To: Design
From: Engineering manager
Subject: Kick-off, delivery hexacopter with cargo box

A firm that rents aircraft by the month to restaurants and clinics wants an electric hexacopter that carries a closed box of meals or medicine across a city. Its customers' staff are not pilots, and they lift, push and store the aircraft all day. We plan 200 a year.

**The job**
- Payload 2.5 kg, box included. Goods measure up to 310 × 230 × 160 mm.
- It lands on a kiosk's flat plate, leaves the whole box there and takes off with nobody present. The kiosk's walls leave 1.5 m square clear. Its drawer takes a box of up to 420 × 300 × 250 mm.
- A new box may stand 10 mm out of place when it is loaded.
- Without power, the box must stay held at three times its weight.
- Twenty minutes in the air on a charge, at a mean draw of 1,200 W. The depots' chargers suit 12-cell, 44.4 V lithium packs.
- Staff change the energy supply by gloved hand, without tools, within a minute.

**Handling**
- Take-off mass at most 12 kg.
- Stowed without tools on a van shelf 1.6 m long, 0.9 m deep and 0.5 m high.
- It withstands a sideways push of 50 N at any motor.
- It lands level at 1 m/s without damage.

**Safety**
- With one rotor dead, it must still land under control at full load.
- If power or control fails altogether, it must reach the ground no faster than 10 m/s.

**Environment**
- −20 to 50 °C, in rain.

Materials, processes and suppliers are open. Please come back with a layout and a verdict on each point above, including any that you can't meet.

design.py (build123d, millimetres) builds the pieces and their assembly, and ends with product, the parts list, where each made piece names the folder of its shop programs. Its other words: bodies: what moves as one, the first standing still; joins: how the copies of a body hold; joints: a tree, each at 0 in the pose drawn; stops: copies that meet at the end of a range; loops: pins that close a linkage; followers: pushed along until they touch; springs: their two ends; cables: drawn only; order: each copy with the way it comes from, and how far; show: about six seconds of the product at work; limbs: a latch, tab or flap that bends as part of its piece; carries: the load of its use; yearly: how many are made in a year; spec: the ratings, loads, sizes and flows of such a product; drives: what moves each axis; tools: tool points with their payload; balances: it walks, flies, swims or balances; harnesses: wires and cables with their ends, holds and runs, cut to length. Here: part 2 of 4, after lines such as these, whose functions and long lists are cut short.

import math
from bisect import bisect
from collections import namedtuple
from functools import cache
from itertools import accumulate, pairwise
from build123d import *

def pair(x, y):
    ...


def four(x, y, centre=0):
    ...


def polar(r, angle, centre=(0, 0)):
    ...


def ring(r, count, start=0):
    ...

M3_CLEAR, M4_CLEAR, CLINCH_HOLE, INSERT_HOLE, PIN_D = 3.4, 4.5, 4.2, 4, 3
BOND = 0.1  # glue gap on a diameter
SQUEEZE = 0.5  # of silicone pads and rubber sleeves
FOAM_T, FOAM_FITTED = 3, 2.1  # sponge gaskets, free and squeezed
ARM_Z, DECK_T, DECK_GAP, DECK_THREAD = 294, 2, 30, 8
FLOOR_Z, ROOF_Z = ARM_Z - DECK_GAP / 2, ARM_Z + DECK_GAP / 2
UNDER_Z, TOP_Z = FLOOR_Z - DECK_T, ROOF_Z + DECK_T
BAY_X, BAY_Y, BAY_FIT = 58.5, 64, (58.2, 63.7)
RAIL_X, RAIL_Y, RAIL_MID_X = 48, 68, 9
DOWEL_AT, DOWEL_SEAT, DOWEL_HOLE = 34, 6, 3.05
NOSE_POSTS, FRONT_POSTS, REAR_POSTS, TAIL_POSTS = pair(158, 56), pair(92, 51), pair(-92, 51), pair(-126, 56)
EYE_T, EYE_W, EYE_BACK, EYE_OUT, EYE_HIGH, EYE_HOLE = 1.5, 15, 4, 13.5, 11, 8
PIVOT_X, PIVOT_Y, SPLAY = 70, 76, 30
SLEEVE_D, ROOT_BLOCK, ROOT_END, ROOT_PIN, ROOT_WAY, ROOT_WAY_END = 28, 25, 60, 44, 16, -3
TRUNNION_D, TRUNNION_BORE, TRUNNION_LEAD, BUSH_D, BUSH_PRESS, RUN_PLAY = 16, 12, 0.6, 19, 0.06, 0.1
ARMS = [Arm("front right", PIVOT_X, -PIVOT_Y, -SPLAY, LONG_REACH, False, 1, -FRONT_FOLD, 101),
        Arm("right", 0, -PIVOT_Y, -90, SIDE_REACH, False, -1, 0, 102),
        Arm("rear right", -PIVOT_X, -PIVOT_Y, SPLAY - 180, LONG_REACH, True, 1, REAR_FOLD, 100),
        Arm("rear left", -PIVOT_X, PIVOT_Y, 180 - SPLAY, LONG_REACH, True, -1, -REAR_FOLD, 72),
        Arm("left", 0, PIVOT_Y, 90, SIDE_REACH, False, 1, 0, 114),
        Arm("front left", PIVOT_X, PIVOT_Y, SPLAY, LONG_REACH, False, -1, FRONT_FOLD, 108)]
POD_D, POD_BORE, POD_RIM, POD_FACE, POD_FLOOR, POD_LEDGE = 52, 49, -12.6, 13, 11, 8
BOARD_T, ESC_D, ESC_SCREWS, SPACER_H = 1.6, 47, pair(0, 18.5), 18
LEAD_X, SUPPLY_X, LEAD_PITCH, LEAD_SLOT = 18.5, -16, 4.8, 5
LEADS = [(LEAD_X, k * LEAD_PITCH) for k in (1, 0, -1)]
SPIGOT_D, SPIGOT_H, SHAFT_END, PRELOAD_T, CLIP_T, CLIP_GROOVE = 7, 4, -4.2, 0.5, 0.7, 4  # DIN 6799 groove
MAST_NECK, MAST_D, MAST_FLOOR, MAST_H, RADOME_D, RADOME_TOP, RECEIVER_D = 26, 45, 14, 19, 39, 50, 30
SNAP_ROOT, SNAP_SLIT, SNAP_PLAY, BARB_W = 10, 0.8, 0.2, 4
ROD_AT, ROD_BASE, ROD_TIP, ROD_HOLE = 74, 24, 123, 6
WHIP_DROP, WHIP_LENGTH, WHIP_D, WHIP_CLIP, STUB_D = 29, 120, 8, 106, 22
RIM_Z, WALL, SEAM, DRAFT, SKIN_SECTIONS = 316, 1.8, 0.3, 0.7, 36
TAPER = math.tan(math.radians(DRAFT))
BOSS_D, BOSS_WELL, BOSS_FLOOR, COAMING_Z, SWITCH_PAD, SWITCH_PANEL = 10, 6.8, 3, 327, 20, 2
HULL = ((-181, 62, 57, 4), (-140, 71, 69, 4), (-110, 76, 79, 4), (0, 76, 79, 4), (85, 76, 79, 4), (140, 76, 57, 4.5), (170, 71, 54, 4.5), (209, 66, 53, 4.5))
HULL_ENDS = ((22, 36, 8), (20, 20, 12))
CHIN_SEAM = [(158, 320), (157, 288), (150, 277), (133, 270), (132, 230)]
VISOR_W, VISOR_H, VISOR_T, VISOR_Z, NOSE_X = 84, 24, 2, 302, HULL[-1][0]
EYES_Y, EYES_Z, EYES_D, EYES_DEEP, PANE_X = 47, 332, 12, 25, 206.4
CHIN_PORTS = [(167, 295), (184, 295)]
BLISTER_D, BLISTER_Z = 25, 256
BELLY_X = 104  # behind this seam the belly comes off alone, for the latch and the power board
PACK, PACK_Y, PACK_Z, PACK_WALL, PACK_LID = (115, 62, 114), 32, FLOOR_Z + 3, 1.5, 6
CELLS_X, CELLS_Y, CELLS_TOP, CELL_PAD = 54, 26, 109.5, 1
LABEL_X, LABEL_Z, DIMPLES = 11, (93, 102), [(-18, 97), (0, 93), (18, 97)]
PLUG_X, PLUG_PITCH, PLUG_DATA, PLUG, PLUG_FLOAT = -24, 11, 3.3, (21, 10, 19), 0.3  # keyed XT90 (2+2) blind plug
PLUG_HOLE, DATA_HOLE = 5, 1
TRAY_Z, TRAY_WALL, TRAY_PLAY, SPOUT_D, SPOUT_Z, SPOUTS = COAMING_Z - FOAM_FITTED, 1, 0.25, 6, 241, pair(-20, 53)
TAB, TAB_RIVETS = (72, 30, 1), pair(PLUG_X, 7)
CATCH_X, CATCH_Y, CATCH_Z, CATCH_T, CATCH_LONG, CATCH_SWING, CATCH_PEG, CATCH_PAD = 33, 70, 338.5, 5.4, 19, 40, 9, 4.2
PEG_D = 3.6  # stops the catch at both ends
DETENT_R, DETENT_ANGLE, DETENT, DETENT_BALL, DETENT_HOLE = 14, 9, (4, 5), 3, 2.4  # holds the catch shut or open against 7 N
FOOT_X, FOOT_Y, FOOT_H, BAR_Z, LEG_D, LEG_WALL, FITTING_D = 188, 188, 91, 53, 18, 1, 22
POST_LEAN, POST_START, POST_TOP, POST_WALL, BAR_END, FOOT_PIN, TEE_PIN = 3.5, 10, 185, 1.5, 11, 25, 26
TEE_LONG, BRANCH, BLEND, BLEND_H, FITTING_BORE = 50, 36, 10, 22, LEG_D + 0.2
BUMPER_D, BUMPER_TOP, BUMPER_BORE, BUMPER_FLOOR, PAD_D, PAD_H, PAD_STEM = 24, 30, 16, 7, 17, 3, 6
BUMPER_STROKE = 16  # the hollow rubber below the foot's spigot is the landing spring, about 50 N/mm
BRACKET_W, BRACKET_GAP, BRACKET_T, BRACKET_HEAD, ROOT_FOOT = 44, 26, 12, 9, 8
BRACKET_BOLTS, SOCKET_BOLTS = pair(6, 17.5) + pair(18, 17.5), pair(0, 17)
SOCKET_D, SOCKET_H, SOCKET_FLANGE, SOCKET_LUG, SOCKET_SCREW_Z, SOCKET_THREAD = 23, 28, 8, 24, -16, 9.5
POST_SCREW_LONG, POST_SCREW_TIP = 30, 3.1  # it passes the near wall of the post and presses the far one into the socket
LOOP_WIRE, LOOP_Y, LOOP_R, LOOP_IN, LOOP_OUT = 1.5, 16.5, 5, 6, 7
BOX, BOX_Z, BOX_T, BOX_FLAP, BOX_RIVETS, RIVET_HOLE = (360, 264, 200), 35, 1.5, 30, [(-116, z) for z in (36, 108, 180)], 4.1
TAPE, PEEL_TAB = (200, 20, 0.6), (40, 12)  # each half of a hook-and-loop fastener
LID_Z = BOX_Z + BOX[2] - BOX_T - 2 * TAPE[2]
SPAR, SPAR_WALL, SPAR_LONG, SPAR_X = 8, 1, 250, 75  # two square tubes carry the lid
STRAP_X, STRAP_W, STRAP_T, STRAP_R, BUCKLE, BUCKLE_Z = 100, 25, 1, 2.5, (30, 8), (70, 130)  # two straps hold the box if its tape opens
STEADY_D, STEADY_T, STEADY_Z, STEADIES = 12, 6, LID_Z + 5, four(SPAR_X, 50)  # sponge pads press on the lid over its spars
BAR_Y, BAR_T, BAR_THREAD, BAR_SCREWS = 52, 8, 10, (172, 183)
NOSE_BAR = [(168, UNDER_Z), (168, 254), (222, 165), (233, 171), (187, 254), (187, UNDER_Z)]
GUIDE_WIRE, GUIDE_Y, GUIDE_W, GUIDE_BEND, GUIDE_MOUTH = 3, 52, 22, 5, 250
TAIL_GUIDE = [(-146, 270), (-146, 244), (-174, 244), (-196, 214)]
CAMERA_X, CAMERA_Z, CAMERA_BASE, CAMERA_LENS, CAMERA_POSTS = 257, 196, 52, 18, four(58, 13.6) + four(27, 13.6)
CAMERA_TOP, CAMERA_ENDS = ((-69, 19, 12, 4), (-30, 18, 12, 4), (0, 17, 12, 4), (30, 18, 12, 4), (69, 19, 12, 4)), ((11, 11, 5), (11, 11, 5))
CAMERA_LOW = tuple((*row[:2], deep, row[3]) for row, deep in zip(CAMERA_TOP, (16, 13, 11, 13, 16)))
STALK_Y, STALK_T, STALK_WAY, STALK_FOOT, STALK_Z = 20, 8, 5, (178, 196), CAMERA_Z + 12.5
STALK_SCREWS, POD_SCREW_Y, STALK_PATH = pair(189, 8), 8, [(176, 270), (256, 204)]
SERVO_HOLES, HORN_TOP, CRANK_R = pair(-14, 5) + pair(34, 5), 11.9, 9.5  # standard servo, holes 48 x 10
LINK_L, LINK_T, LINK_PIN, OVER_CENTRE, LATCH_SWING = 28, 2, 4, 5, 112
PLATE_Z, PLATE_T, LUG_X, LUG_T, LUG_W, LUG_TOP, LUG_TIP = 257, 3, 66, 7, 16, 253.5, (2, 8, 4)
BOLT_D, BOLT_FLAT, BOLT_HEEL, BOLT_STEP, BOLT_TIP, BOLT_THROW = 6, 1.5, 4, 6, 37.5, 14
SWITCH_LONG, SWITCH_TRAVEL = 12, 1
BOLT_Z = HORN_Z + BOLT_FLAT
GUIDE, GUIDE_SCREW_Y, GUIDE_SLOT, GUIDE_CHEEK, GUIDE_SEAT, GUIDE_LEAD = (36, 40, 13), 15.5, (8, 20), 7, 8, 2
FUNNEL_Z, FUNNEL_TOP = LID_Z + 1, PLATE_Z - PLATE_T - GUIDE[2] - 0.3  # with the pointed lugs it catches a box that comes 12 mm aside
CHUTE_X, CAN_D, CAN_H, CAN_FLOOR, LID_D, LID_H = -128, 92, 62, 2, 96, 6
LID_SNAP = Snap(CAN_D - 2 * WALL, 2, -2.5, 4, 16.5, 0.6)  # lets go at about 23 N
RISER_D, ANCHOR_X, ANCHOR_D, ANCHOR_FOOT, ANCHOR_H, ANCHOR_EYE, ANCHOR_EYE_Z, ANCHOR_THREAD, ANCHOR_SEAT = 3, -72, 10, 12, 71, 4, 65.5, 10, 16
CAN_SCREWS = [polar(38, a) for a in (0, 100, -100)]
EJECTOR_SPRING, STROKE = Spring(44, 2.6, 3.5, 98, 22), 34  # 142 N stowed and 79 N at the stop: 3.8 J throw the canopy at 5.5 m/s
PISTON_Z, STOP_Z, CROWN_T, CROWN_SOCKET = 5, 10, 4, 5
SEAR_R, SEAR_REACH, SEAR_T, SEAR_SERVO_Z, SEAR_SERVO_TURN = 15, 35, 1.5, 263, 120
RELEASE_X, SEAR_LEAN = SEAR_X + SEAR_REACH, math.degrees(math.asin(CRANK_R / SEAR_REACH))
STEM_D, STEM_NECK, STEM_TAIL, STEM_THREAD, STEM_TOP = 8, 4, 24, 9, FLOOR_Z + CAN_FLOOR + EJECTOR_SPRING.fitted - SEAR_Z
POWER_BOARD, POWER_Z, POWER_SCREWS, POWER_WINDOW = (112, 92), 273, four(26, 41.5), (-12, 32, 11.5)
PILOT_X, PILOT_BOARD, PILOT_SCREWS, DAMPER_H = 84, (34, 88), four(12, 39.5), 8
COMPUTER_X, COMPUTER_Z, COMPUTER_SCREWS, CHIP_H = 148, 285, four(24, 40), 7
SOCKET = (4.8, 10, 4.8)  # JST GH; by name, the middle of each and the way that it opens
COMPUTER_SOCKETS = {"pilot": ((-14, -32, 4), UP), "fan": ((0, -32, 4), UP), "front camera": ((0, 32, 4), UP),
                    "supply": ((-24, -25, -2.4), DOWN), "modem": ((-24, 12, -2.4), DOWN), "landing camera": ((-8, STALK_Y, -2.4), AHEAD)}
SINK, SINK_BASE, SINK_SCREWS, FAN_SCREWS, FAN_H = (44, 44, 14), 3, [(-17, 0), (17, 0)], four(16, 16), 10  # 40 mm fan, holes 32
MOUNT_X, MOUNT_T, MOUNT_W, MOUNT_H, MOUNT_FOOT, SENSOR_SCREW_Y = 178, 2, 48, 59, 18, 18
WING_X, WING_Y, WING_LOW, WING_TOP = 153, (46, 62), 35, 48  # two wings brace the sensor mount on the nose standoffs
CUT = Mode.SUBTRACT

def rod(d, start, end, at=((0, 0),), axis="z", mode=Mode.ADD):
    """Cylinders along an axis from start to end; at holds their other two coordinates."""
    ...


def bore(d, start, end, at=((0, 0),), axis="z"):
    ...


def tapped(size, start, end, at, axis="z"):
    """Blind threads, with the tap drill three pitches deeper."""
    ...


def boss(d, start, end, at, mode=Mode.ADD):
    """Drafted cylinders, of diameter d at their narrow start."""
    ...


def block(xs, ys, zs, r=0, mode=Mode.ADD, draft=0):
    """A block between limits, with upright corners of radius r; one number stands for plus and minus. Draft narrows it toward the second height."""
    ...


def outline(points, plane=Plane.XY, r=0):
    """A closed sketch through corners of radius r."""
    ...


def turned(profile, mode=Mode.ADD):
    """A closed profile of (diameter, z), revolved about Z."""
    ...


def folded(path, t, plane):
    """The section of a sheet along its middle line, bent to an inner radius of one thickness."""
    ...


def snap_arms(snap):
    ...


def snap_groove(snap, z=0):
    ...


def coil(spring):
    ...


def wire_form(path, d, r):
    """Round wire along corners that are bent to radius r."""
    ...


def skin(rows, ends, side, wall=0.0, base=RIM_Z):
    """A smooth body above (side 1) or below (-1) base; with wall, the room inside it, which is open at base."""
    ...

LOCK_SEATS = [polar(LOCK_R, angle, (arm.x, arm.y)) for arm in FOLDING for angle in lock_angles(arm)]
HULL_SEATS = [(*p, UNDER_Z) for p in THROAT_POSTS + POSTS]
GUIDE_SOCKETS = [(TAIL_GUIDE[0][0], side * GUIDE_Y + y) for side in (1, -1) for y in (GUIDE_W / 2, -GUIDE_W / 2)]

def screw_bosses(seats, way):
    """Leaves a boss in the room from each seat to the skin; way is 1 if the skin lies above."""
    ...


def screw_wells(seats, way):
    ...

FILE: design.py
def blisters(wall):
    """The arm wires come down in these."""
    r = BLISTER_D / 2 - wall
    for arm in ARMS:
        block((arm.x - r, arm.x + r), (arm.y / 2, arm.y + math.copysign(r, arm.y)), (UNDER_Z + 3, BLISTER_Z + wall), r - 0.5, draft=DRAFT)


@cache
def hull_outside():
    with BuildPart() as shell:
        add(skin(HULL, HULL_ENDS, -1))
        blisters(0)
        screw_wells(HULL_SEATS, -1)
    return shell.part


@cache
def hull_room():
    with BuildPart() as room:
        add(skin(HULL, HULL_ENDS, -1, WALL))
        blisters(WALL)
        for side in (1, -1):  # notches for the arms and the lifting eyes
            ys = (side * 64, side * 110)
            block(BRACKET_W / 2 + 4, ys, (RIM_Z + 1, UNDER_Z - 0.2), draft=DRAFT)
            for end in (1, -1):
                block((end * (PIVOT_X - 16.5), end * (PIVOT_X + 36.5)), ys, (RIM_Z + 1, UNDER_Z - 0.2), draft=DRAFT)
                block((end * (RAIL_X - EYE_W / 2 - 1), end * PIVOT_X), ys, (RIM_Z + 1, TOP_Z - 0.5), draft=DRAFT)
        screw_bosses(HULL_SEATS, -1)
        boss(GUIDE_WIRE + 3.5, TAIL_GUIDE[0][1], GUIDE_MOUTH - 10, GUIDE_SOCKETS, CUT)
    return room.part


def chin_side(shift):
    return outline([(x + shift, z) for x, z in CHIN_SEAM] + [(NOSE_X + 10, CHIN_SEAM[-1][1]), (NOSE_X + 10, CHIN_SEAM[0][1])], Plane.XZ, 2)


def funnel(x, grow=0.0):
    """The lead-in under a bolt guide: it goes on from the guide's chamfer at 45 degrees."""
    wide = GUIDE_LEAD + grow
    with BuildPart() as cone:
        for z, out in ((FUNNEL_TOP, wide), (FUNNEL_Z, wide + FUNNEL_TOP - FUNNEL_Z)):
            with BuildSketch(Plane((x, 0, z))):
                RectangleRounded(GUIDE_SLOT[0] + 2 * out, GUIDE_SLOT[1] + 2 * out, 3 + wide)
        loft()
    return cone.part


def belly_room():
    with BuildPart() as room:
        add(hull_room())
        boss(STEADY_D + 1 - 2 * WALL, STEADY_Z + WALL, PLATE_Z, STEADIES)
        add([funnel(x, 2.5) for x in (LUG_X, -LUG_X)], mode=CUT)
    return room.part


def belly_outside():
    rim_x, rim_y = (side / 2 + GUIDE_LEAD + FUNNEL_TOP - FUNNEL_Z + 1 for side in GUIDE_SLOT)
    with BuildPart() as shell:
        add(hull_outside())
        block((BELLY_X - SEAM, NOSE_X + 10), 100, (0, RIM_Z + 1), mode=CUT)
        boss(GUIDE_WIRE + 3.5, GUIDE_MOUTH, ARM_Z, GUIDE_SOCKETS)
        bore(GUIDE_WIRE + 0.2, GUIDE_MOUTH - 10, ARM_Z, GUIDE_SOCKETS)
        bore(SPOUT_D + 0.6, FUNNEL_Z, PLATE_Z, SPOUTS)
        boss(STEADY_D + 1, STEADY_Z, PLATE_Z, STEADIES)
        for x in (LUG_X, -LUG_X):
            block((x - rim_x, x + rim_x), rim_y, (FUNNEL_TOP, FUNNEL_Z), 6, draft=DRAFT)
            add(funnel(x), mode=CUT)
    return shell.part


def make_belly():
    with BuildPart() as shell:
        add(belly_outside())
        add(belly_room(), mode=CUT)
    return shell.part


def make_box_pad():
    with BuildPart() as pad:
        rod(STEADY_D, 0, STEADY_T)
    return pad.part


def make_throat():
    with BuildPart() as shell:
        add(hull_outside())
        block((BELLY_X + SEAM, NOSE_X + 10), 100, (0, RIM_Z + 1), mode=Mode.INTERSECT)
        extrude(chin_side(-SEAM), 100, both=True, mode=CUT)
        add(hull_room(), mode=CUT)
        for y in range(-32, 33, 8):  # air inlet
            block((BELLY_X + 5, BELLY_X + 23), (y - 1.8, y + 1.8), (230, 270), 1, CUT)
    return shell.part


def visor_outline(x, grow):
    with BuildSketch(Plane.YZ.offset(x)) as window:
        with Locations((0, VISOR_Z)):
            RectangleRounded(VISOR_W + 2 * grow, VISOR_H + 2 * grow, 7 + grow)
    return window.sketch


def make_chin():
    with BuildPart() as shell:
        add(hull_outside())
        extrude(chin_side(SEAM), 100, both=True, mode=Mode.INTERSECT)
        add(hull_room(), mode=CUT)
        extrude(visor_outline(NOSE_X - 1, 1.6), -2.5)
        extrude(visor_outline(NOSE_X - VISOR_T, 0.25), 5, mode=CUT)
        extrude(visor_outline(NOSE_X, -2.5), -5, mode=CUT)
        bore(2, -100, 100, CHIN_PORTS, "y")
        for y in (BAR_Y, -BAR_Y):
            block((NOSE_BAR[0][0] - 0.5, NOSE_BAR[-1][0] + 0.5), (y - BAR_T / 2 - 0.5, y + BAR_T / 2 + 0.5), (250, UNDER_Z), mode=CUT)
        block((STALK_FOOT[0] - 0.5, STALK_FOOT[1] + 0.5), STALK_Y + STALK_T / 2 + 0.5, (250, UNDER_Z), mode=CUT)
    return shell.part


def make_radar_window():
    with BuildPart() as window:
        block(VISOR_W / 2, VISOR_H / 2, (0, VISOR_T), 7)
    return window.part


def make_camera_window():
    with BuildPart() as window:
        rod(EYES_D + 0.8, 0, VISOR_T)
    return window.part


# ---------------------------------------------------------------- Batteries
CASE_X, CASE_Y, CASE_H = PACK[0] / 2, PACK[1] / 2, PACK[2] - PACK_LID
RECESS_X, RECESS_Z = (CATCH_X - 4, CATCH_X + CATCH_LONG + 1), (CATCH_Z - PACK_Z - 0.2, CATCH_Z - PACK_Z + CATCH_T + 3)


def round_plug(gap, zs, y=0, mode=CUT):
    block((PLUG_X - PLUG[0] / 2 - gap, PLUG_X + PLUG[0] / 2 + gap), (y - PLUG[1] / 2 - gap, y + PLUG[1] / 2 + gap), zs, 1, mode)


def case_outside():
    with BuildPart() as case:
        block(CASE_X, CASE_Y, (CASE_H, 0), 4.5, draft=DRAFT)
        chamfer(case.edges().group_by(Axis.Z)[0], 1)
        round_plug(1, (0, PACK_WALL))
    return case.part


def case_room():
    with BuildPart() as room:
        block(CASE_X - PACK_WALL, CASE_Y - PACK_WALL, (CASE_H, PACK_WALL), 3, draft=DRAFT)
        for side in (1, -1):  # a thick wall behind the catch's recess, and ribs that centre the cells
            ys = (side * (CELLS_Y + 0.1), side * (CASE_Y + 2))
            block((RECESS_X[0] - 2.5, CASE_X + 2), ys, (0, RECESS_Z[1] + 2), mode=CUT, draft=DRAFT)
            for x in (-40, -5):
                block((x - 1.2, x + 1.2), ys, (0, 60), mode=CUT, draft=DRAFT)
    return room.part


def case_slides():
    with BuildPart() as recess:
        block(RECESS_X, (CASE_Y - 2.7, CASE_Y + 20), RECESS_Z)
        block(LABEL_X, (CASE_Y - 0.5, CASE_Y + 20), LABEL_Z)
    with BuildPart() as dimples:
        rod(5, CASE_X - 0.55, CASE_X + 20, DIMPLES, "x")
    return {"+Y": recess.part, "-Y": recess.part.mirror(Plane.XZ), "+X": dimples.part}


def make_battery_case():
    with BuildPart() as case:
        add(case_outside())
        add([case_room(), *case_slides().values()], mode=CUT)
    return case.part


def make_battery_lid():
    with BuildPart() as lid:
        block(CASE_X, CASE_Y, (0, PACK_LID), 4.5)
        fillet(lid.edges().group_by(Axis.Z)[-1], 2)
        block(CASE_X - PACK_WALL - 0.2, CASE_Y - PACK_WALL - 0.2, (-3, 0), 3)
        block(CASE_X - 2 * PACK_WALL, CASE_Y - 2 * PACK_WALL, (-3, PACK_LID - 2), 1.5, CUT)
        bore(3.1, 0, PACK_LID, TAB_RIVETS)
    return lid.part


def make_cell_pad():
    """Lies between the pouches and the lid's rivets"""
    return cased(2 * CELLS_X, 2 * CELLS_Y, CELL_PAD, 2)


def make_pull_tab():
    """Webbing, riveted on over the plug."""
    end = PLUG_X - 9 + TAB[0]
    with BuildPart() as tab:
        block((end - TAB[0], end), TAB[1] / 2, (0, TAB[2]), 6)
        bore(3.1, 0, TAB[2], TAB_RIVETS)
        bore(20, 0, TAB[2], [(end - 17, 0)])
    return tab.part


def make_battery_tray():
    """Guides both packs down to their feet, and leads the rain that passes them out through the belly"""
    less = (PACK_Z + CASE_H - TRAY_Z) * TAPER - TRAY_PLAY
    x, y, floor = CASE_X - less, CASE_Y - less, FLOOR_Z + TRAY_WALL
    with BuildPart() as tray:
        block(x + TRAY_WALL, PACK_Y + y + TRAY_WALL, (TRAY_Z, FLOOR_Z), 5.2, draft=DRAFT)
        block(BAY_X + 3, BAY_Y + 3, (TRAY_Z - 2, TRAY_Z), 8)
        rod(SPOUT_D, SPOUT_Z, FLOOR_Z, SPOUTS)
        chamfer(tray.edges().group_by(Axis.Z)[0], 0.3)
        for middle in (PACK_Y, -PACK_Y):
            block(x, (middle - y, middle + y), (TRAY_Z, PACK_Z), 4.2, CUT, DRAFT)
            round_plug(1, (FLOOR_Z, floor), middle)
        block(x - 8, PACK_Y + y - 0.7, (floor, TRAY_Z), 3, CUT)
        bore(SPOUT_D - 2 * TRAY_WALL, SPOUT_Z, floor, SPOUTS)
    return tray.part


def make_tray_gasket():
    with BuildPart() as gasket:
        block(BAY_X + 3, BAY_Y + 3, (0, FOAM_T), 8)
        block(BAY_X - 0.5, BAY_Y - 0.5, (0, FOAM_T), 5, CUT)
    return gasket.part


def make_plug_gasket():
    with BuildPart() as gasket:
        round_plug(4.5, (0, FOAM_T), mode=Mode.ADD)
        round_plug(0.2, (0, FOAM_T))
    return gasket.part


def make_battery_catch():
    with BuildPart() as catch:
        with BuildSketch():
            Circle(5)
            add(outline([(-1, -4), (4, -9.4), (CATCH_LONG, -9.4), (CATCH_LONG, 5.5), (0, 4.5)], r=2))
            SlotArc(Edge.make_circle(CATCH_PEG, Plane.XY, 1 - CATCH_SWING, -1), PEG_D + 0.4, mode=CUT)
            Circle(LINK_PIN / 2 + 0.12, mode=CUT)
        extrude(amount=CATCH_T / 2, both=True)
        bore(DETENT_HOLE, -CATCH_T, CATCH_T, [polar(DETENT_R, DETENT_ANGLE - turn) for turn in (0, CATCH_SWING)])
    return catch.part


# ---------------------------------------------------------------- Legs: x outward from the side root, z = 0 under the lower deck
TEE_AT = Pos(FOOT_Y - PIVOT_Y, 0, BAR_Z - UNDER_Z)
POST_AT = TEE_AT * Rot(0, -POST_LEAN, 0)
SOCKET_AT = POST_AT * Pos(0, 0, POST_TOP)
BRACKET_FORK = 22  # forked only round the arm's wires, since a landing on two feet twists the bracket


def make_leg_bracket():
    head = [(SOCKET_AT * Pos(x, 0, z)).position for x, z in ((-13, BRACKET_HEAD), (12, BRACKET_HEAD), (12, 0), (-21, 0))]
    with BuildPart() as bracket:
        with BuildSketch(Plane.XZ) as side:
            add(outline([(0.5, 0), (ROOT_BLOCK + 3, 0), *((p.X, p.Z) for p in head), (ROOT_BLOCK + 1, -BRACKET_T), (0.5, -BRACKET_T)]))
            fillet(side.vertices().filter_by_position(Axis.X, 10, head[0].X + 1), 10)
        extrude(amount=BRACKET_W / 2, both=True)
        block((-20, BRACKET_FORK), BRACKET_GAP / 2, 60, 8.5, CUT)
        bore(M4_CLEAR, -BRACKET_T - 1, 0, BRACKET_BOLTS)
        with Locations(SOCKET_AT):
            bore(M4_CLEAR, 0, BRACKET_HEAD, SOCKET_BOLTS)
    return bracket.part


def make_post_socket():
    with BuildPart() as socket:
        block(12, (-BRACKET_W / 2, SOCKET_LUG), (-SOCKET_FLANGE, 0), 3)
        with BuildSketch() as barrel:
            Circle(SOCKET_D / 2)
            Rectangle(9, SOCKET_LUG, align=(Align.CENTER, Align.MIN))
            fillet(barrel.vertices().filter_by_position(Axis.Y, 5, SOCKET_D / 2), 5.5)
        extrude(amount=-SOCKET_H)
        turned([(0, 0), (LEG_D + BOND, 0), (LEG_D + BOND, 0.4 - SOCKET_H), (LEG_D + BOND + 0.8, -SOCKET_H), (0, -SOCKET_H)], CUT)
        tapped(4, 0, -SOCKET_THREAD, SOCKET_BOLTS)
        bore(4, 0, SOCKET_LUG, [(0, SOCKET_SCREW_Z)], "y")
        bore(LOOP_WIRE + BOND, -SOCKET_H, LOOP_IN - SOCKET_H, [(0, LOOP_Y - LOOP_R), (0, LOOP_Y + LOOP_R)])
    return socket.part


def make_tie_loop():
    with BuildPart() as loop:
        with BuildLine(Plane.YZ) as path:
            Line((-LOOP_R, LOOP_IN), (-LOOP_R, -LOOP_OUT))
            CenterArc((0, -LOOP_OUT), LOOP_R, 180, 180)
            Line((LOOP_R, -LOOP_OUT), (LOOP_R, LOOP_IN))
        with BuildSketch(Plane((0, -LOOP_R, LOOP_IN))):
            Circle(LOOP_WIRE / 2)
        sweep(path=path.wire())
    return loop.part


def make_leg_post():
    with BuildPart() as post:
        rod(LEG_D, POST_START, POST_TOP)
        bore(LEG_D - 2 * POST_WALL, POST_START, POST_TOP)
        bore(PIN_D, -LEG_D, LEG_D, [(0, TEE_PIN)], "y")
        bore(4.1, 0, LEG_D, [(0, POST_TOP + SOCKET_SCREW_Z)], "y")
    return post.part


BAR_PINS = (FOOT_PIN - FOOT_X, 0, FOOT_X - FOOT_PIN)


def make_crossbar():
    with BuildPart() as bar:
        rod(LEG_D, BAR_END - FOOT_X, FOOT_X - BAR_END, axis="y")
        bore(LEG_D - 2 * LEG_WALL, -FOOT_X, FOOT_X, axis="y")
        bore(PIN_D, -LEG_D, LEG_D, [(y, 0) for y in BAR_PINS], "x")
    return bar.part


def branch():
    """A fitting's side sleeve along z, blended along y into the tube that it leaves."""
    r = FITTING_D / 2 - 0.2
    with BuildPart() as sleeve:
        for z in range(0, BRANCH + 1, 4):
            with BuildSketch(Plane.XY.offset(z)):
                Ellipse(r + 0.01 + BLEND * max(0, 1 - z / BLEND_H) ** 2, r, rotation=90)
        loft()
    return sleeve.part


TEE_LEAN = Rot(0, POST_LEAN, 0)


def tee_outside():
    """z along the post."""
    with BuildPart() as tee:
        rod(FITTING_D, -TEE_LONG / 2, TEE_LONG / 2, axis="y")
        chamfer(tee.edges().filter_by(GeomType.CIRCLE), 0.5)
        add(branch())
    return tee.part


def make_leg_tee():
    with BuildPart() as tee:
        add(tee_outside())
        bore(FITTING_BORE + BOND, -TEE_LONG, TEE_LONG, axis="y")
        bore(FITTING_BORE, 0, BRANCH)
        bore(PIN_D + 0.1, -FITTING_D, FITTING_D, [(0, TEE_PIN)], "y")
        with Locations(TEE_LEAN):
            bore(PIN_D + 0.1, -FITTING_D, FITTING_D, axis="x")
    return tee.part


def make_foot():
    """z from the ground; the sleeve points along +y."""
    tip = BUMPER_FLOOR + BUMPER_STROKE
    with BuildPart() as foot:
        rod(FITTING_D, BUMPER_TOP, FOOT_H)
        fillet(foot.edges().sort_by(Axis.Z)[-1], 1.5)
        rod(BUMPER_BORE - BOND, tip, BUMPER_TOP)
        chamfer(foot.edges().sort_by(Axis.Z)[0], 0.8)
        add(Pos(0, 0, BAR_Z) * Rot(-90, 0, 0) * branch())
        bore(FITTING_BORE, BAR_END, BRANCH, [(0, BAR_Z)], "y")
        bore(FITTING_D - 6, BUMPER_TOP + 3, FOOT_H - 3)
        bore(8, tip, BUMPER_TOP + 3)
        bore(PIN_D + 0.3, -FITTING_D, FITTING_D, [(FOOT_PIN, BAR_Z)], "x")
    return foot.part


def bumper_profile():
    ribs = [p for z in (13, 18, 23) for p in ((BUMPER_D, z - 1.2), (BUMPER_D - 2.4, z - 0.4), (BUMPER_D - 2.4, z + 0.4), (BUMPER_D, z + 1.2))]
    return [(0, PAD_H), (BUMPER_D - 3, PAD_H), (BUMPER_D, PAD_H + 1.5), *ribs, (BUMPER_D, BUMPER_TOP - 3.5), (BUMPER_D - 3.5, BUMPER_TOP - 2),
            (BUMPER_D - 3.5, BUMPER_TOP), (0, BUMPER_TOP)]


def make_bumper():
    with BuildPart() as bumper:
        turned(bumper_profile())
        bore(BUMPER_BORE, BUMPER_FLOOR, BUMPER_TOP)
        bore(PAD_STEM, PAD_H, BUMPER_FLOOR)
    return bumper.part


PAD_OUT = [(PAD_STEM - 1.1, BUMPER_FLOOR - 1), (PAD_STEM - BOND, BUMPER_FLOOR - 1.5), (PAD_STEM - BOND, PAD_H), (PAD_D, PAD_H), (PAD_D, 0)]


def make_foot_pad():
    with BuildPart() as pad:
        turned([(0, BUMPER_FLOOR - 1), *PAD_OUT, (0, 0)])
    return pad.part


# ---------------------------------------------------------------- Camera pod: its own x lies across the aircraft
def make_camera_stalk():
    (x0, x1), wide = STALK_FOOT, STALK_Y + STALK_T / 2
    start, end = (Vector(x, STALK_Y, z) for x, z in STALK_PATH)
    with BuildPart() as stalk:
        extrude(outline([(x0, UNDER_Z), (x0, 258), (CAMERA_X - 18, STALK_Z), (CAMERA_X + 6, STALK_Z), (CAMERA_X + 6, STALK_Z + 6),
                         (x1, 262), (x1, UNDER_Z)], Plane.XZ), wide, both=True)
        block((x0 - 1, CAMERA_X + 7), wide - STALK_T, (STALK_Z + 9, 261), mode=CUT)
        with BuildSketch(Plane(start, z_dir=end - start)):
            Circle(STALK_WAY / 2)
        extrude(amount=(end - start).length, mode=CUT)
        bore(INSERT_HOLE, UNDER_Z - 8, UNDER_Z, STALK_SCREWS)
        bore(2.3, STALK_Z, STALK_Z + 7.5, pair(CAMERA_X, POD_SCREW_Y))
    return stalk.part


CAMERA_EYES = [(CAMERA_BASE, 0), (-CAMERA_BASE, 0)]
CAMERA_PLATE, CUSHION = (-6, -3), (22, CAMERA_LENS, 2)


def make_camera_hood():
    top = STALK_Z - CAMERA_Z
    with BuildPart() as posts:
        rod(5.6, 0, top, CAMERA_POSTS)
        add(skin(CAMERA_TOP, CAMERA_ENDS, 1, WALL / 2, 0), mode=Mode.INTERSECT)
    with BuildPart() as hood:
        add(skin(CAMERA_TOP, CAMERA_ENDS, 1, base=0))
        add(skin(CAMERA_TOP, CAMERA_ENDS, 1, WALL, 0), mode=CUT)
        block(STALK_Y + STALK_T / 2 + 1, (-7, 11), (top - 3, top), 2)
        add(posts.part)
        bore(1.7, 0, 7.5, CAMERA_POSTS)
        rod(CUSHION[0], CAMERA_PLATE[1] + CUSHION[2], top - 1.8, CAMERA_EYES)
        bore(CUSHION[1], CAMERA_PLATE[1], top - 3, CAMERA_EYES)
        bore(3.2, 0, top, [(POD_SCREW_Y, 0), (-POD_SCREW_Y, 0)])
        block((STALK_Y - 3, STALK_Y + 3), (-3, 10), (0, top), 2, CUT)
    return hood.part


def make_camera_tray():
    with BuildPart() as seats:
        rod(CUSHION[0], -20, CAMERA_PLATE[0] - CUSHION[2], CAMERA_EYES)
        rod(7, -20, 0, CAMERA_POSTS)
        add(skin(CAMERA_LOW, CAMERA_ENDS, -1, WALL / 2, 0), mode=Mode.INTERSECT)
    with BuildPart() as tray:
        add(skin(CAMERA_LOW, CAMERA_ENDS, -1, base=0))
        add(skin(CAMERA_LOW, CAMERA_ENDS, -1, WALL, 0), mode=CUT)
        add(seats.part)
        bore(CAMERA_LENS + 0.6, -20, 0, CAMERA_EYES)
        bore(2.5, -3, 0, CAMERA_POSTS)
        bore(4.8, -20, -3, CAMERA_POSTS)
    return tray.part


def make_camera_damper():
    return washer(CUSHION[1], CUSHION[0], CUSHION[2] + SQUEEZE)


# ---------------------------------------------------------------- Cargo latch, guides and box
def make_latch_plate():
    with BuildPart() as plate:
        block(LUG_X + GUIDE[0] / 2, GUIDE[1] / 2, (0, PLATE_T), 3)
        block((-10.3, 30.3), (-GUIDE[1], 10.3), (0, PLATE_T), 3, CUT)  # the servo slides in from the side
        block((-56, -22), 8, (0, PLATE_T), 4, CUT)
        block((42, 58), 8, (0, PLATE_T), 4, CUT)
        bore(3, 0, PLATE_T, SERVO_HOLES)
        bore(5, 0, PLATE_T, [(LUG_X, 0)])
        bore(M3_CLEAR, 0, PLATE_T, four(LUG_X, GUIDE_SCREW_Y))
    return plate.part


def make_bolt_guide():
    """z = 0 against the latch plate."""
    axis = [(0, BOLT_Z - PLATE_Z + PLATE_T)]
    with BuildPart() as guide:
        block(GUIDE[0] / 2, GUIDE[1] / 2, (-GUIDE[2], 0), 3)
        block(GUIDE_SLOT[0] / 2, GUIDE_SLOT[1] / 2, (-GUIDE[2], 0), 3, CUT)
        chamfer(guide.faces().sort_by(Axis.Z)[0].inner_wires()[0].edges(), GUIDE_LEAD)
        bore(BOLT_D, -GUIDE[0] / 2, GUIDE[0] / 2 - GUIDE_CHEEK, axis, "x")
        bore(5, 0, GUIDE[0] / 2, axis, "x")
        bore(M3_CLEAR, -GUIDE[2], 0, pair(0, GUIDE_SCREW_Y))
        bore(6, -GUIDE[2], -GUIDE_SEAT, pair(0, GUIDE_SCREW_Y))
    return guide.part


BOLT_OUT = [(BOLT_D - 2.5, BOLT_TIP), (BOLT_D - 0.1, BOLT_TIP - 2), (BOLT_D - 0.1, -BOLT_HEEL)]


def make_latch_bolt():
    """Along z from the link's pin; the flat looks toward +x."""
    with BuildPart() as bolt:
        turned([(0, BOLT_TIP), *BOLT_OUT, (0, -BOLT_HEEL)])
        block((BOLT_FLAT, BOLT_D), BOLT_D, (-BOLT_HEEL, BOLT_STEP), mode=CUT)
        bore(3, -BOLT_D, BOLT_D, axis="x")
    return bolt.part


def make_latch_link():
    with BuildPart() as link:
        with BuildSketch():
            SlotCenterPoint((LINK_L / 2, 0), (LINK_L, 0), 8)
        extrude(amount=LINK_T)
        bore(LINK_PIN, 0, LINK_T, [(0, 0), (LINK_L, 0)])
    return link.part


def make_nose_bar():
    with BuildPart() as bar:
        with BuildSketch(Plane.XZ) as side:
            add(outline(NOSE_BAR))
            fillet(side.vertices().group_by(Axis.Y)[-2], 6)
            fillet(side.vertices().sort_by(Axis.Y)[:2], 1.5)
        extrude(amount=BAR_T / 2, both=True)
        tapped(3, UNDER_Z, UNDER_Z - BAR_THREAD, [(x, 0) for x in BAR_SCREWS])
    return bar.part


def make_tail_guide():
    return wire_form([(x, GUIDE_W / 2, z) for x, z in TAIL_GUIDE] + [(x, -GUIDE_W / 2, z) for x, z in TAIL_GUIDE[::-1]], GUIDE_WIRE, GUIDE_BEND)


# Middle lines of the carton. The floor hangs on the left wall, and hook-and-loop tape holds its three flaps inside the others: peeled off,
# they let the empty box fold flat. The lid lies on the end walls; the side walls fold over it, and the box hangs on these folds.
BOX_X, BOX_Y, BOX_LOW, BOX_LAP, TAPED = (BOX[0] - BOX_T) / 2, (BOX[1] - BOX_T) / 2, BOX_T / 2, BOX_T + 0.1, BOX_T + 2 * TAPE[2]
BOX_WALLS = [(BOX_X, 3 - BOX_Y), (BOX_X, BOX_Y), (-BOX_X, BOX_Y), (-BOX_X, -BOX_Y), (BOX_X + BOX_LAP, -BOX_Y), (BOX_X + BOX_LAP, BOX_FLAP - BOX_Y)]
BOX_FLOOR = [(BOX_Y, BOX_FLAP), (BOX_Y, BOX_LOW), (TAPED - BOX_Y, BOX_LOW), (TAPED - BOX_Y, BOX_FLAP)]
BOX_CLOSURE = [(BOX_Y, BOX[2] - BOX_FLAP), (BOX_Y, BOX[2] - BOX_LOW), (BOX_Y - BOX_FLAP, BOX[2] - BOX_LOW)]
FLAP_X, FLAP_Y, WALL_Z, WALL_TOP = BOX_X - TAPED - 1.5 * BOX_T, BOX_Y - 8, 2 * BOX_T, LID_Z - BOX_T - BOX_Z
LID_X, LID_Y = BOX_X - 1.5 * BOX_T, BOX_Y - BOX_LAP
CREASES = [((170, 122), (-55, 0)), ((-170, 122), (45, -75))]  # the seams of the bottom's overlapping flaps, scored in one panel


def flaps(half, high):
    low = math.copysign(BOX_LOW, high)
    return [(-half, high), (-half, low), (half, low), (half, high)]


FLOOR_FLAPS, LID_FLAPS = flaps(BOX_X - TAPED, BOX_FLAP), flaps(LID_Y, -BOX_FLAP)


def lug_slots():
    with BuildSketch() as slots:
        with Locations(ring(LUG_X, 2)):
            Rectangle(LUG_T + 0.6, LUG_W + 0.6)
    return slots.sketch


def make_cargo_box():
    edge = BOX_CLOSURE[-1][0]
    with BuildPart() as box:
        extrude(folded(BOX_WALLS, BOX_T, Plane.XY.offset(WALL_Z)), WALL_TOP - WALL_Z, dir=(0, 0, 1))
        extrude(folded(BOX_FLOOR, BOX_T, Plane.YZ), FLAP_X, both=True)
        extrude(folded(FLOOR_FLAPS, BOX_T, Plane.XZ), FLAP_Y, both=True)
        for side in (1, -1):
            extrude(folded([(side * y, z) for y, z in BOX_CLOSURE], BOX_T, Plane.YZ), FLAP_X, both=True)
            block(PEEL_TAB[0] / 2, (side * edge, side * (edge - PEEL_TAB[1])), (BOX[2] - BOX_T, BOX[2]))
        bore(RIVET_HOLE, BOX_X - BOX_T, BOX[0], BOX_RIVETS, "x")
        with BuildSketch():
            for start, end in CREASES:
                SlotCenterPoint((Vector(start) + Vector(end)) / 2, end, 0.4)
        extrude(amount=0.3, mode=CUT)
    return box.part


def make_box_lid():
    with BuildPart() as lid:
        extrude(folded(LID_FLAPS, BOX_T, Plane.YZ), LID_X, both=True)
        block(BOX[0] / 2, LID_Y - 1.5 * BOX_T, (-BOX_T, 0))
        extrude(lug_slots(), -BOX_T, mode=CUT)
    return lid.part


def make_box_grip():
    """z = 0 under the lid; the latch bolts pass through its two pointed lugs."""
    lid = LID_Z - BOX_T
    top, eye = LUG_TOP - lid, BOLT_Z + (BOLT_D - 0.1) / 2 - lid
    with BuildPart() as grip:
        for x in (LUG_X, -LUG_X):
            block((x - LUG_T / 2, x + LUG_T / 2), LUG_W / 2, (0, top - LUG_TIP[2]))
            for z, size in ((top - LUG_TIP[2], (LUG_T, LUG_W)), (top, LUG_TIP[:2])):
                with BuildSketch(Plane((x, 0, z))):
                    Rectangle(*size)
            loft()
        block(LUG_X + LUG_T, 3.8, (eye - 8, eye), mode=CUT)
        block(LUG_X, 15, (-2, 0))
        block(LUG_X, 1.5, (-SPAR, -2))
        for end in (1, -1):  # saddles for the spars
            block((end * (LUG_X - LUG_T / 2), end * (SPAR_X + SPAR / 2 + 2.5)), 15, (-SPAR - 2.5, 0))
            block((end * SPAR_X - SPAR / 2 - BOND, end * SPAR_X + SPAR / 2 + BOND), 15, (-SPAR, 0), mode=CUT)
    return grip.part


def make_box_spar():
    with BuildPart() as spar:
        with BuildSketch(Plane.XZ):
            RectangleRounded(SPAR, SPAR, 2 * SPAR_WALL)
            RectangleRounded(SPAR - 2 * SPAR_WALL, SPAR - 2 * SPAR_WALL, SPAR_WALL, mode=CUT)
        extrude(amount=SPAR_LONG / 2, both=True)
    return spar.part


def make_box_strap():
    """Pulled tight round the closed box; z = 0 under the box's floor."""
    with BuildPart() as strap:
        with BuildSketch(Plane.YZ):
            with Locations((0, BOX[2] / 2)):
                RectangleRounded(BOX[1] + 2 * STRAP_T, BOX[2] + 2 * STRAP_T, STRAP_R + STRAP_T)
                RectangleRounded(BOX[1], BOX[2], STRAP_R, mode=CUT)
        extrude(amount=STRAP_W / 2, both=True)
        block(BUCKLE[0] / 2, (BOX[1] / 2, BOX[1] / 2 + BUCKLE[1]), BUCKLE_Z, 2)
    return strap.part


# ---------------------------------------------------------------- Parachute: z = 0 on the lower deck
CAN_BORE, CROWN_Z, HAT_D = LID_SNAP.bore, CAN_FLOOR + EJECTOR_SPRING.fitted, EJECTOR_SPRING.outer + 2


def make_canister():
    """A ring on its floor centres the spring, and a tube guides the stem over the whole stroke."""
    guide, top, pilot = STEM_D + 0.4, CROWN_Z - CROWN_SOCKET - 2, EJECTOR_SPRING.outer - 2 * EJECTOR_SPRING.wire - 1
    with BuildPart() as can:
        turned([(guide + 1.6, 0), (CAN_D, 0), (CAN_D, CAN_H), (CAN_BORE + 1.4, CAN_H), (CAN_BORE, CAN_H - 1.2), (CAN_BORE, CAN_FLOOR),
                (pilot, CAN_FLOOR), (pilot - 1, CAN_FLOOR + 4), (pilot - 4.5, CAN_FLOOR + 4), (pilot - 4.5, CAN_FLOOR),
                (guide + 7, CAN_FLOOR), (guide + 4, top), (guide + 1.6, top), (guide, top - 0.8), (guide, 0.8)])
        snap_groove(LID_SNAP, CAN_H)
        rod(9, 0, PISTON_Z - 0.8, CAN_SCREWS)
        bore(INSERT_HOLE, 0, PISTON_Z, CAN_SCREWS)
        bore(4.5, 0, CAN_FLOOR + 1, [(-SEAR_R, 0)])  # clears the tip of the sear's pivot
        with BuildSketch(Plane.XZ):  # the stop screws run in these
            with Locations((0, STOP_Z + STROKE / 2 - 0.45)):
                SlotCenterToCenter(STROKE + 0.5, M3_CLEAR, rotation=90)
        extrude(amount=CAN_D, both=True, mode=CUT)
    return can.part

def make_piston():
    """Its skirt stops 2 mm short of the canister's rim, over which the riser leaves."""
    d, top, socket = CAN_BORE - 0.6, CROWN_Z + CROWN_T, CROWN_Z - CROWN_SOCKET
    with BuildPart() as piston:
        turned([(M4_CLEAR, CROWN_Z), (STEM_D + 0.2, CROWN_Z), (STEM_D + 0.2, socket), (STEM_D + 5, socket), (STEM_D + 7, CROWN_Z), (HAT_D, CROWN_Z),
                (HAT_D, PISTON_Z), (d - 1, PISTON_Z), (d, PISTON_Z + 0.5), (d, top - 2), (d - 2.4, top - 2),
                (d - 2.4, PISTON_Z + 2), (HAT_D + 4, PISTON_Z + 2), (HAT_D + 4, top), (M4_CLEAR, top)])
        for side in (1, -1):
            block(4, (side * (d / 2 - 9), side * (d / 2 - 1)), (PISTON_Z + 1, STOP_Z + 4))
            bore(2.3, side * (d / 2 - 8), side * d / 2, [(0, STOP_Z)], "y")
    return piston.part


STEM_UPPER, STEM_LOWER = [(STEM_D - 0.6, STEM_TOP), (STEM_D, STEM_TOP - 0.3)], [(STEM_D - 3, -STEM_TAIL), (STEM_D, 2.5 - STEM_TAIL)]


def make_piston_stem():
    """z = 0 where its tail bears under the sear."""
    with BuildPart() as stem:
        turned([(0, STEM_TOP), *STEM_UPPER, *STEM_LOWER[::-1], (0, -STEM_TAIL)])
        turned([(STEM_NECK, 0), (STEM_D + 1, 0), (STEM_D + 1, SEAR_T + 1), (STEM_NECK, SEAR_T + 1)], CUT)
        tapped(4, STEM_TOP, STEM_TOP - STEM_THREAD, [(0, 0)])
    return stem.part


def make_sear():
    """x from its pivot along its slot. The spring draws it against the deck; at a friction of 0.5 the servo needs 0.8 N m."""
    near, far, half = SEAR_REACH - CRANK_R, SEAR_REACH - 1, 4
    with BuildPart() as sear:
        with BuildSketch():
            Circle(4.5)
            add(outline([(-2, -0.6), (-2, -3.5), (SEAR_R - 5, -11.5), (SEAR_R + 5, -11.5), (far, -2), (far, -0.6)], r=0.6))
            SlotCenterPoint(((near + far) / 2, 0), (far, 0), 2 * half)
            SlotCenterPoint(((near + far) / 2, 0), (far + 0.3, 0), PIN_D + 0.2, mode=CUT)
            SlotArc(Edge.make_circle(SEAR_R, Plane.XY, -SEAR_LEAN, SEAR_LEAN), STEM_NECK + 0.4, mode=CUT)
        extrude(amount=SEAR_T)
        bore(LINK_PIN, 0, SEAR_T)
    return sear.part


def make_chute_lid():
    d, end = CAN_BORE - 2 * SNAP_PLAY, LID_SNAP.top - LID_SNAP.high
    inside = d - 2 * LID_SNAP.thick
    with BuildPart() as lid:
        turned([(0, LID_H), (LID_D, LID_H), (LID_D, 0), (d, 0), (d, end + 0.5), (d - 1, end), (inside, end), (inside, LID_H - WALL), (0, LID_H - WALL)])
        fillet(lid.edges().filter_by(GeomType.CIRCLE).sort_by(Axis.Z)[-1], 4)
        snap_arms(LID_SNAP)
        block((0, LID_D), RISER_D + 0.3, (end, RISER_D + 0.2), mode=CUT)  # open below, so that the lid lifts off the riser
    return lid.part


def make_lid_seal():
    """A face seal between top shell and lid; stretched over canister and anchor, it also closes the shell round them."""
    anchor = ANCHOR_X - CHUTE_X
    with BuildPart() as seal:
        rod(LID_D, 0, FOAM_T)
        block((0, anchor + ANCHOR_SEAT / 2), ANCHOR_SEAT / 2, (0, FOAM_T), 7)
        bore(CAN_D - 2, 0, FOAM_T)
        bore(ANCHOR_D - 0.4, 0, FOAM_T, [(anchor, 0)])
    return seal.part


ANCHOR_OUT = [(ANCHOR_D - 3, ANCHOR_H), (ANCHOR_D, ANCHOR_H - 1.5), (ANCHOR_D, DECK_GAP), (ANCHOR_FOOT, DECK_GAP)]


def make_riser_anchor():
    """Takes the opening shock from the canopy straight into both decks."""
    with BuildPart() as anchor:
        turned([(0, ANCHOR_H), *ANCHOR_OUT, (ANCHOR_FOOT, 0), (0, 0)])
        tapped(4, 0, ANCHOR_THREAD, [(0, 0)])
        bore(ANCHOR_EYE, -ANCHOR_D, ANCHOR_D, [(0, ANCHOR_EYE_Z)], "y")
        for side in (1, -1):
            with Locations((0, side * (ANCHOR_D / 2 - 0.75), ANCHOR_EYE_Z)):
                Cone(ANCHOR_EYE / 2, ANCHOR_EYE / 2 + 1.5, 1.5, rotation=(-90 * side, 0, 0), mode=CUT)
    return anchor.part


def make_ejector_spring():
    return coil(EJECTOR_SPRING)


# ---------------------------------------------------------------- Boards and their mounts
def make_speed_controller():
    with BuildPart() as board:
        rod(ESC_D, 0, BOARD_T)
        bore(3.2, 0, BOARD_T, ESC_SCREWS)
        bore(1.6, 0, BOARD_T, LEADS + pair(SUPPLY_X, LEAD_PITCH / 2))
    return board.part


def make_power_board():
    with BuildPart() as board:
        block(POWER_BOARD[0] / 2, POWER_BOARD[1] / 2, (0, BOARD_T), 3)
        block(POWER_WINDOW[:2], POWER_WINDOW[2], (0, BOARD_T), 2, CUT)
        bore(3.2, 0, BOARD_T, POWER_SCREWS)
        bore(PLUG_HOLE, 0, BOARD_T, four(PLUG_PITCH / 2, PACK_Y, PLUG_X))
        bore(DATA_HOLE, 0, BOARD_T, pair(PLUG_X, PACK_Y + PLUG_DATA) + pair(PLUG_X, PACK_Y - PLUG_DATA))
    return board.part


def make_flight_controller():
    with BuildPart() as board:
        block(PILOT_BOARD[0] / 2, PILOT_BOARD[1] / 2, (0, BOARD_T), 3)
        bore(3.2, 0, BOARD_T, PILOT_SCREWS)
    return board.part


def sink_profile():
    """Across the extrusion: two thick fins take the fan's screws, and the middle gap its own."""
    fins = [(4, 5.4), (8.6, 10), (13.2, 18.8)]
    half = [p for a, b in fins for p in ((a, SINK_BASE), (a, SINK[2]), (b, SINK[2]), (b, SINK_BASE))] + [(SINK[1] / 2, SINK_BASE), (SINK[1] / 2, 0)]
    return half + [(-y, z) for y, z in half[::-1]]


def make_heat_sink():
    with BuildPart() as sink:
        extrude(outline(sink_profile(), Plane.YZ), SINK[0] / 2, both=True)
        bore(M3_CLEAR, 0, SINK_BASE, SINK_SCREWS)
        tapped(3, SINK[2], SINK[2] - 8, FAN_SCREWS)
    return sink.part


SENSOR_SCREWS = [(y, z - FLOOR_Z) for z in (VISOR_Z, EYES_Z) for y in (SENSOR_SCREW_Y, -SENSOR_SCREW_Y)]


def make_sensor_mount():
    level = DECK_GAP + MOUNT_T / 2
    with BuildPart() as mount:
        for y in (sum(WING_Y) / 2, -sum(WING_Y) / 2):
            wing = folded([(WING_X - MOUNT_X, level), (MOUNT_T / 2, level), (MOUNT_T / 2, WING_TOP)], MOUNT_T, Plane.XZ.offset(y))
            extrude(wing, (WING_Y[1] - WING_Y[0]) / 2, both=True)
        block((0, MOUNT_T), WING_Y[1], (WING_LOW, WING_TOP))
        bore(M3_CLEAR, DECK_GAP, DECK_GAP + MOUNT_T, [(x - MOUNT_X, y) for x, y in NOSE_POSTS])
        extrude(folded([(MOUNT_FOOT, MOUNT_T / 2), (MOUNT_T / 2, MOUNT_T / 2), (MOUNT_T / 2, MOUNT_H)], MOUNT_T, Plane.XZ), MOUNT_W / 2, both=True)
        bore(M3_CLEAR, 0, MOUNT_T, [(x - MOUNT_X, y) for x, y in STALK_SCREWS])
        bore(M3_CLEAR, 0, MOUNT_T, SENSOR_SCREWS, "x")
    return mount.part


# ---------------------------------------------------------------- Bought units
def make_cell_stack():
    with BuildPart() as cells:
        block(CELLS_X, CELLS_Y, (PACK_WALL, CELLS_TOP), 2)
        for k in range(1, 12):  # twelve pouches over the monitor board
            block((9 * k - CELLS_X - 0.3, 9 * k - CELLS_X + 0.3), 27, (PACK[2] - 7, PACK[2]), mode=CUT)
        round_plug(PLUG_FLOAT, (0, POWER_Z + PLUG[2] - PACK_Z + 0.5))  # its floating socket
    return cells.part


def cased(length, width, height, r=1):
    with BuildPart() as unit:
        block(length / 2, width / 2, (0, height), r)
    return unit.part


def make_servo_case():
    """z = 0 on its ears, the output toward +z."""
    with BuildPart() as case:
        block((-10, 30), 10, (-17.5, 6.5), 4)
        block((-17.5, 37.5), 9, (-2.5, 0), 2)
        bore(M3_CLEAR, -2.5, 0, SERVO_HOLES)
        bore(6, -2, 6.5)
    return case.part


def make_servo_output():
    with BuildPart() as output:
        rod(5.9, -2, HORN_TOP)  # 25-tooth spline
        rod(24, HORN_TOP - 3, HORN_TOP)
        bore(3, HORN_TOP - 3, HORN_TOP, ring(CRANK_R, 2))
    return output.part


def make_limit_switch():
    """z = 0 at the tip of its plunger, pressed."""
    with BuildPart() as switch:
        rod(5, 0.5, SWITCH_LONG)
        bore(2.05, 0.5, 5.3)
    return switch.part


def make_switch_plunger():
    with BuildPart() as plunger:
        rod(2, 0, 5)
    return plunger.part


def make_computer():
    with BuildPart() as computer:
        block(28, 44, (0, BOARD_T), 3)
        block(22, 22, (BOARD_T, CHIP_H), 2)
        bore(3.2, 0, BOARD_T, COMPUTER_SCREWS)
        bore(3, 1, CHIP_H, SINK_SCREWS)
        with Locations([at for at, _ in COMPUTER_SOCKETS.values()]):
            Box(*SOCKET)
        for side in (1, -1):  # USB-C service ports, between the standoffs of the shells
            block((-11, -2), (side * 37.2, side * 44), (BOARD_T, 4.8))
    return computer.part


def make_fan():
    with BuildPart() as fan:
        block(20, 20, (0, FAN_H), 3)
        bore(38, 0, FAN_H)
        rod(18, 0, FAN_H - 1)
        with Locations((0, 0, FAN_H / 2)), PolarLocations(14, 7):
            Box(10.6, 7, 0.8, rotation=(40, 0, 0))
        bore(M3_CLEAR, 0, FAN_H, FAN_SCREWS)
    return fan.part


def make_radar():
    with BuildPart() as radar:
        block((0, 21), 39, 12, 3)
        bore(3, 0, 6, [(SENSOR_SCREW_Y, 0), (-SENSOR_SCREW_Y, 0)], "x")
    return radar.part


def make_front_camera():
    with BuildPart() as camera:
        block((0, 10), EYES_Y, 6)
        rod(EYES_D, 0, EYES_DEEP, [(EYES_Y, 0), (-EYES_Y, 0)], "x")
        bore(3, 0, 6, [(SENSOR_SCREW_Y, 0), (-SENSOR_SCREW_Y, 0)], "x")
    return camera.part


def make_down_camera():
    with BuildPart() as camera:
        block(CAMERA_BASE + 11, 11, CAMERA_PLATE, 10)
        rod(CAMERA_LENS, -15.5, CAMERA_PLATE[1] + 1.5, CAMERA_EYES)
        bore(12, -15.5, -15, CAMERA_EYES)  # M12 x 0.5 lenses
        bore(8.4, *CAMERA_PLATE, CAMERA_POSTS)
        block((-18, -13), (-10, 0), (CAMERA_PLATE[1], 1.8))
    return camera.part


def make_receiver():
    with BuildPart() as receiver:
        turned([(0, 0), (RECEIVER_D, 0), (RECEIVER_D, 9), (RECEIVER_D - 4, 9), (RECEIVER_D - 4, 32), (0, 32)])
    return receiver.part


def make_rod_aerial():
    tip = ROD_TIP - ROD_BASE
    with BuildPart() as aerial:
        turned([(0, -7), (6.35, -7), (6.35, 0), (13, 0), (13, 6), (9, 18), (8, tip - 2), (5, tip), (0, tip)])
    return aerial.part


def make_whip_aerial():
    with BuildPart() as aerial:
        turned([(0, -4), (6.35, -4), (6.35, 0), (WHIP_D, 0), (WHIP_D, WHIP_LENGTH - 2), (5, WHIP_LENGTH), (0, WHIP_LENGTH)])
    return aerial.part


def make_canopy():
    """Packed, it fills the room from the piston to the lid."""
    d, hat, top, shoulder = CAN_BORE - 4, HAT_D + 5, CAN_H + LID_H - WALL - 0.5, CAN_H - 7
    with BuildPart() as pack:
        turned([(0, top), (d - 4, top), (d - 4, shoulder), (d, shoulder - 2), (d, STOP_Z + 4), (hat, STOP_Z + 4), (hat, CROWN_Z + CROWN_T),
                (10, CROWN_Z + CROWN_T), (10, CROWN_Z + CROWN_T + 3), (0, CROWN_Z + CROWN_T + 3)])
    return pack.part


def make_safety_switch():
    with BuildPart() as switch:
        block(6.5, 4, (-13, -SWITCH_PANEL))
        rod(6, -3, 5)
        rod(3, 5, 14.7)
    return switch.part


BALL_Z = -math.sqrt(DETENT_BALL ** 2 - DETENT_HOLE ** 2) / 2  # seated in the catch's hole


def make_detent_sleeve():
    with BuildPart() as sleeve:
        rod(DETENT[0], -DETENT[1], 0)
        bore(DETENT_BALL + 0.05, 0.5 - DETENT[1], 0)
    return sleeve.part


# ---------------------------------------------------------------- Standard parts
def hexagon(flats, start, end, mode=Mode.ADD):
    with BuildSketch(Plane.XY.offset(start)) as shape:
        RegularPolygon(flats / 2, 6, major_radius=False)
    extrude(shape.sketch, end - start, mode=mode)


@cache
def washer(inside, outside, thick):
    with BuildPart() as part:
        rod(outside, 0, thick)
        bore(inside, 0, thick)
    return part.part


@cache
def screw(size, length):
    """ISO 7380 button heads, and pan heads on the tapping sizes."""
    head, high, key = {2.2: (4.2, 1.8, 1.5), 2.9: (5.5, 2.4, 2), 3: (5.7, 1.65, 2), 4: (7.6, 2.2, 2.5)}[size]
    with BuildPart() as part:
        turned([(0, -length), (size - 0.7, -length), (size, 0.35 - length), (size, 0), (head, 0), (head, 0.15 * high), (0.9 * head, 0.4 * high),
                (0.5 * head, high), (0, high)])
        hexagon(key, 0.4 * high, high, CUT)
    return part.part


@cache
def shoulder_screw(shoulder):
    with BuildPart() as part:
        turned([(0, -4), (3, -4), (3, 0), (LINK_PIN - 0.04, 0), (LINK_PIN - 0.04, shoulder), (7, shoulder), (7, shoulder + 1.5), (0, shoulder + 1.5)])
        hexagon(2, shoulder + 0.3, shoulder + 1.5, CUT)
    return part.part


def thin_nut(size):
    flats, high = {5: (8, 2.5), 6: (10, 3.2)}[size]
    with BuildPart() as part:
        hexagon(flats, 0, high)
        bore(size, 0, high)
    return part.part


def make_set_screw():
    with BuildPart() as part:
        turned([(0, -POST_SCREW_LONG), (POST_SCREW_TIP, -POST_SCREW_LONG), (4, 0.45 - POST_SCREW_LONG), (4, 0), (0, 0)])
        hexagon(2, -2, 0, CUT)
    return part.part


def make_spacer():
    with BuildPart() as part:
        hexagon(5, 0, SPACER_H)
        rod(3, -6, 0)
        bore(3, SPACER_H - 7, SPACER_H)
    return part.part


def make_board_damper():
    with BuildPart() as part:
        turned([(0, 3.6), (3, 3.6), (3, 0), (8, 0), (7, DAMPER_H / 2), (8, DAMPER_H), (3, DAMPER_H), (3, DAMPER_H - 3.9), (0, DAMPER_H - 3.9)])
    return part.part


def make_grommet():
    tight = TRUNNION_BORE + SQUEEZE
    with BuildPart() as part:
        turned([(9.6, 0), (10.6, -1), (13.8, -1), (13.8, 0), (tight, 0), (tight, 8), (TRUNNION_BORE - 0.5, 9.5), (10.6, 9.5), (9.6, 7.5)])
    return part.part


def rivet(d, grip):
    """DIN 660, as set."""
    head, high = 1.75 * d, 0.6 * d
    with BuildPart() as part:
        with BuildSketch(Plane.XZ):
            with BuildLine():
                Polyline((head / 2, 0), (d / 2, 0), (d / 2, -grip), (head / 2, -grip))
                TangentArc((0, high), (head / 2, 0), tangent=(1, 0))
                TangentArc((0, -grip - high), (head / 2, -grip), tangent=(1, 0))
                Line((0, high), (0, -grip - high))
            make_face()
        revolve(axis=Axis.Z)
    return part.part


def make_dowel():
    with BuildPart() as part:
        rod(PIN_D, 0, DOWEL_SEAT + DECK_T)
        chamfer(part.edges().filter_by(GeomType.CIRCLE), 0.3)
    return part.part


def make_crank_pin():
    with BuildPart() as part:
        rod(PIN_D, -3.2, 1.8)
        block(PIN_D, 0.2, (1, 1.8), mode=CUT)
    return part.part


def make_insert():
    with BuildPart() as part:
        turned([(3, -4), (INSERT_HOLE, -4), (INSERT_HOLE, 0), (3, 0)])
    return part.part


def spring_pin(length):
    """ISO 8752, as fitted; it is 3.4 across when free."""
    with BuildPart() as pin:
        rod(PIN_D + 0.04, 0, length)
        chamfer(pin.edges().filter_by(GeomType.CIRCLE), 0.3)
        bore(PIN_D - 1.2, 0, length)
        block((0, PIN_D), 0.1, (0, length), mode=CUT)
    return pin.part


def make_shaft_clip():
    with BuildPart() as part:
        add(washer(CLIP_GROOVE, 9, CLIP_T))
        block((0, 5), 1.67, (0, CLIP_T), mode=CUT)
    return part.part


# ---------------------------------------------------------------- Places
FLIP, ALONG_X, ALONG_Y, ACROSS = Rot(180, 0, 0), Rot(0, 90, 0), Rot(-90, 0, 0), Rot(0, 0, 90)
RIGHT, REAR_RIGHT, REAR_LEFT, LEFT = 1, 2, 3, 4
PLAIN_CAPS = (0, 5)
ROOTS = [Pos(arm.x, arm.y, ARM_Z) * Rot(0, 0, arm.heading) for arm in ARMS]
ROLLS = [Rot(0 if arm.upright else 180, 0, 0) for arm in ARMS]
PODS = [root * Pos(arm.reach, 0, 0) * roll for arm, root, roll in zip(ARMS, ROOTS, ROLLS)]
MOTORS = [pod * Pos(0, 0, POD_FACE) for pod in PODS]
CAPS = [pod * Pos(0, 0, POD_RIM) * FLIP for pod in PODS]
ESCS = [pod * Pos(0, 0, POD_LEDGE) * FLIP for pod in PODS]
ROTORS = [Pos(pod.position) * Rot(0, 0, arm.blade) * roll * Pos(0, 0, POD_FACE) for arm, pod, roll in zip(ARMS, PODS, ROLLS)]
HINGES = [root for arm, root in zip(ARMS, ROOTS) if arm.fold]
LOCKS = [Pos(*p, FLOOR_Z) for p in LOCK_SEATS[::2]]
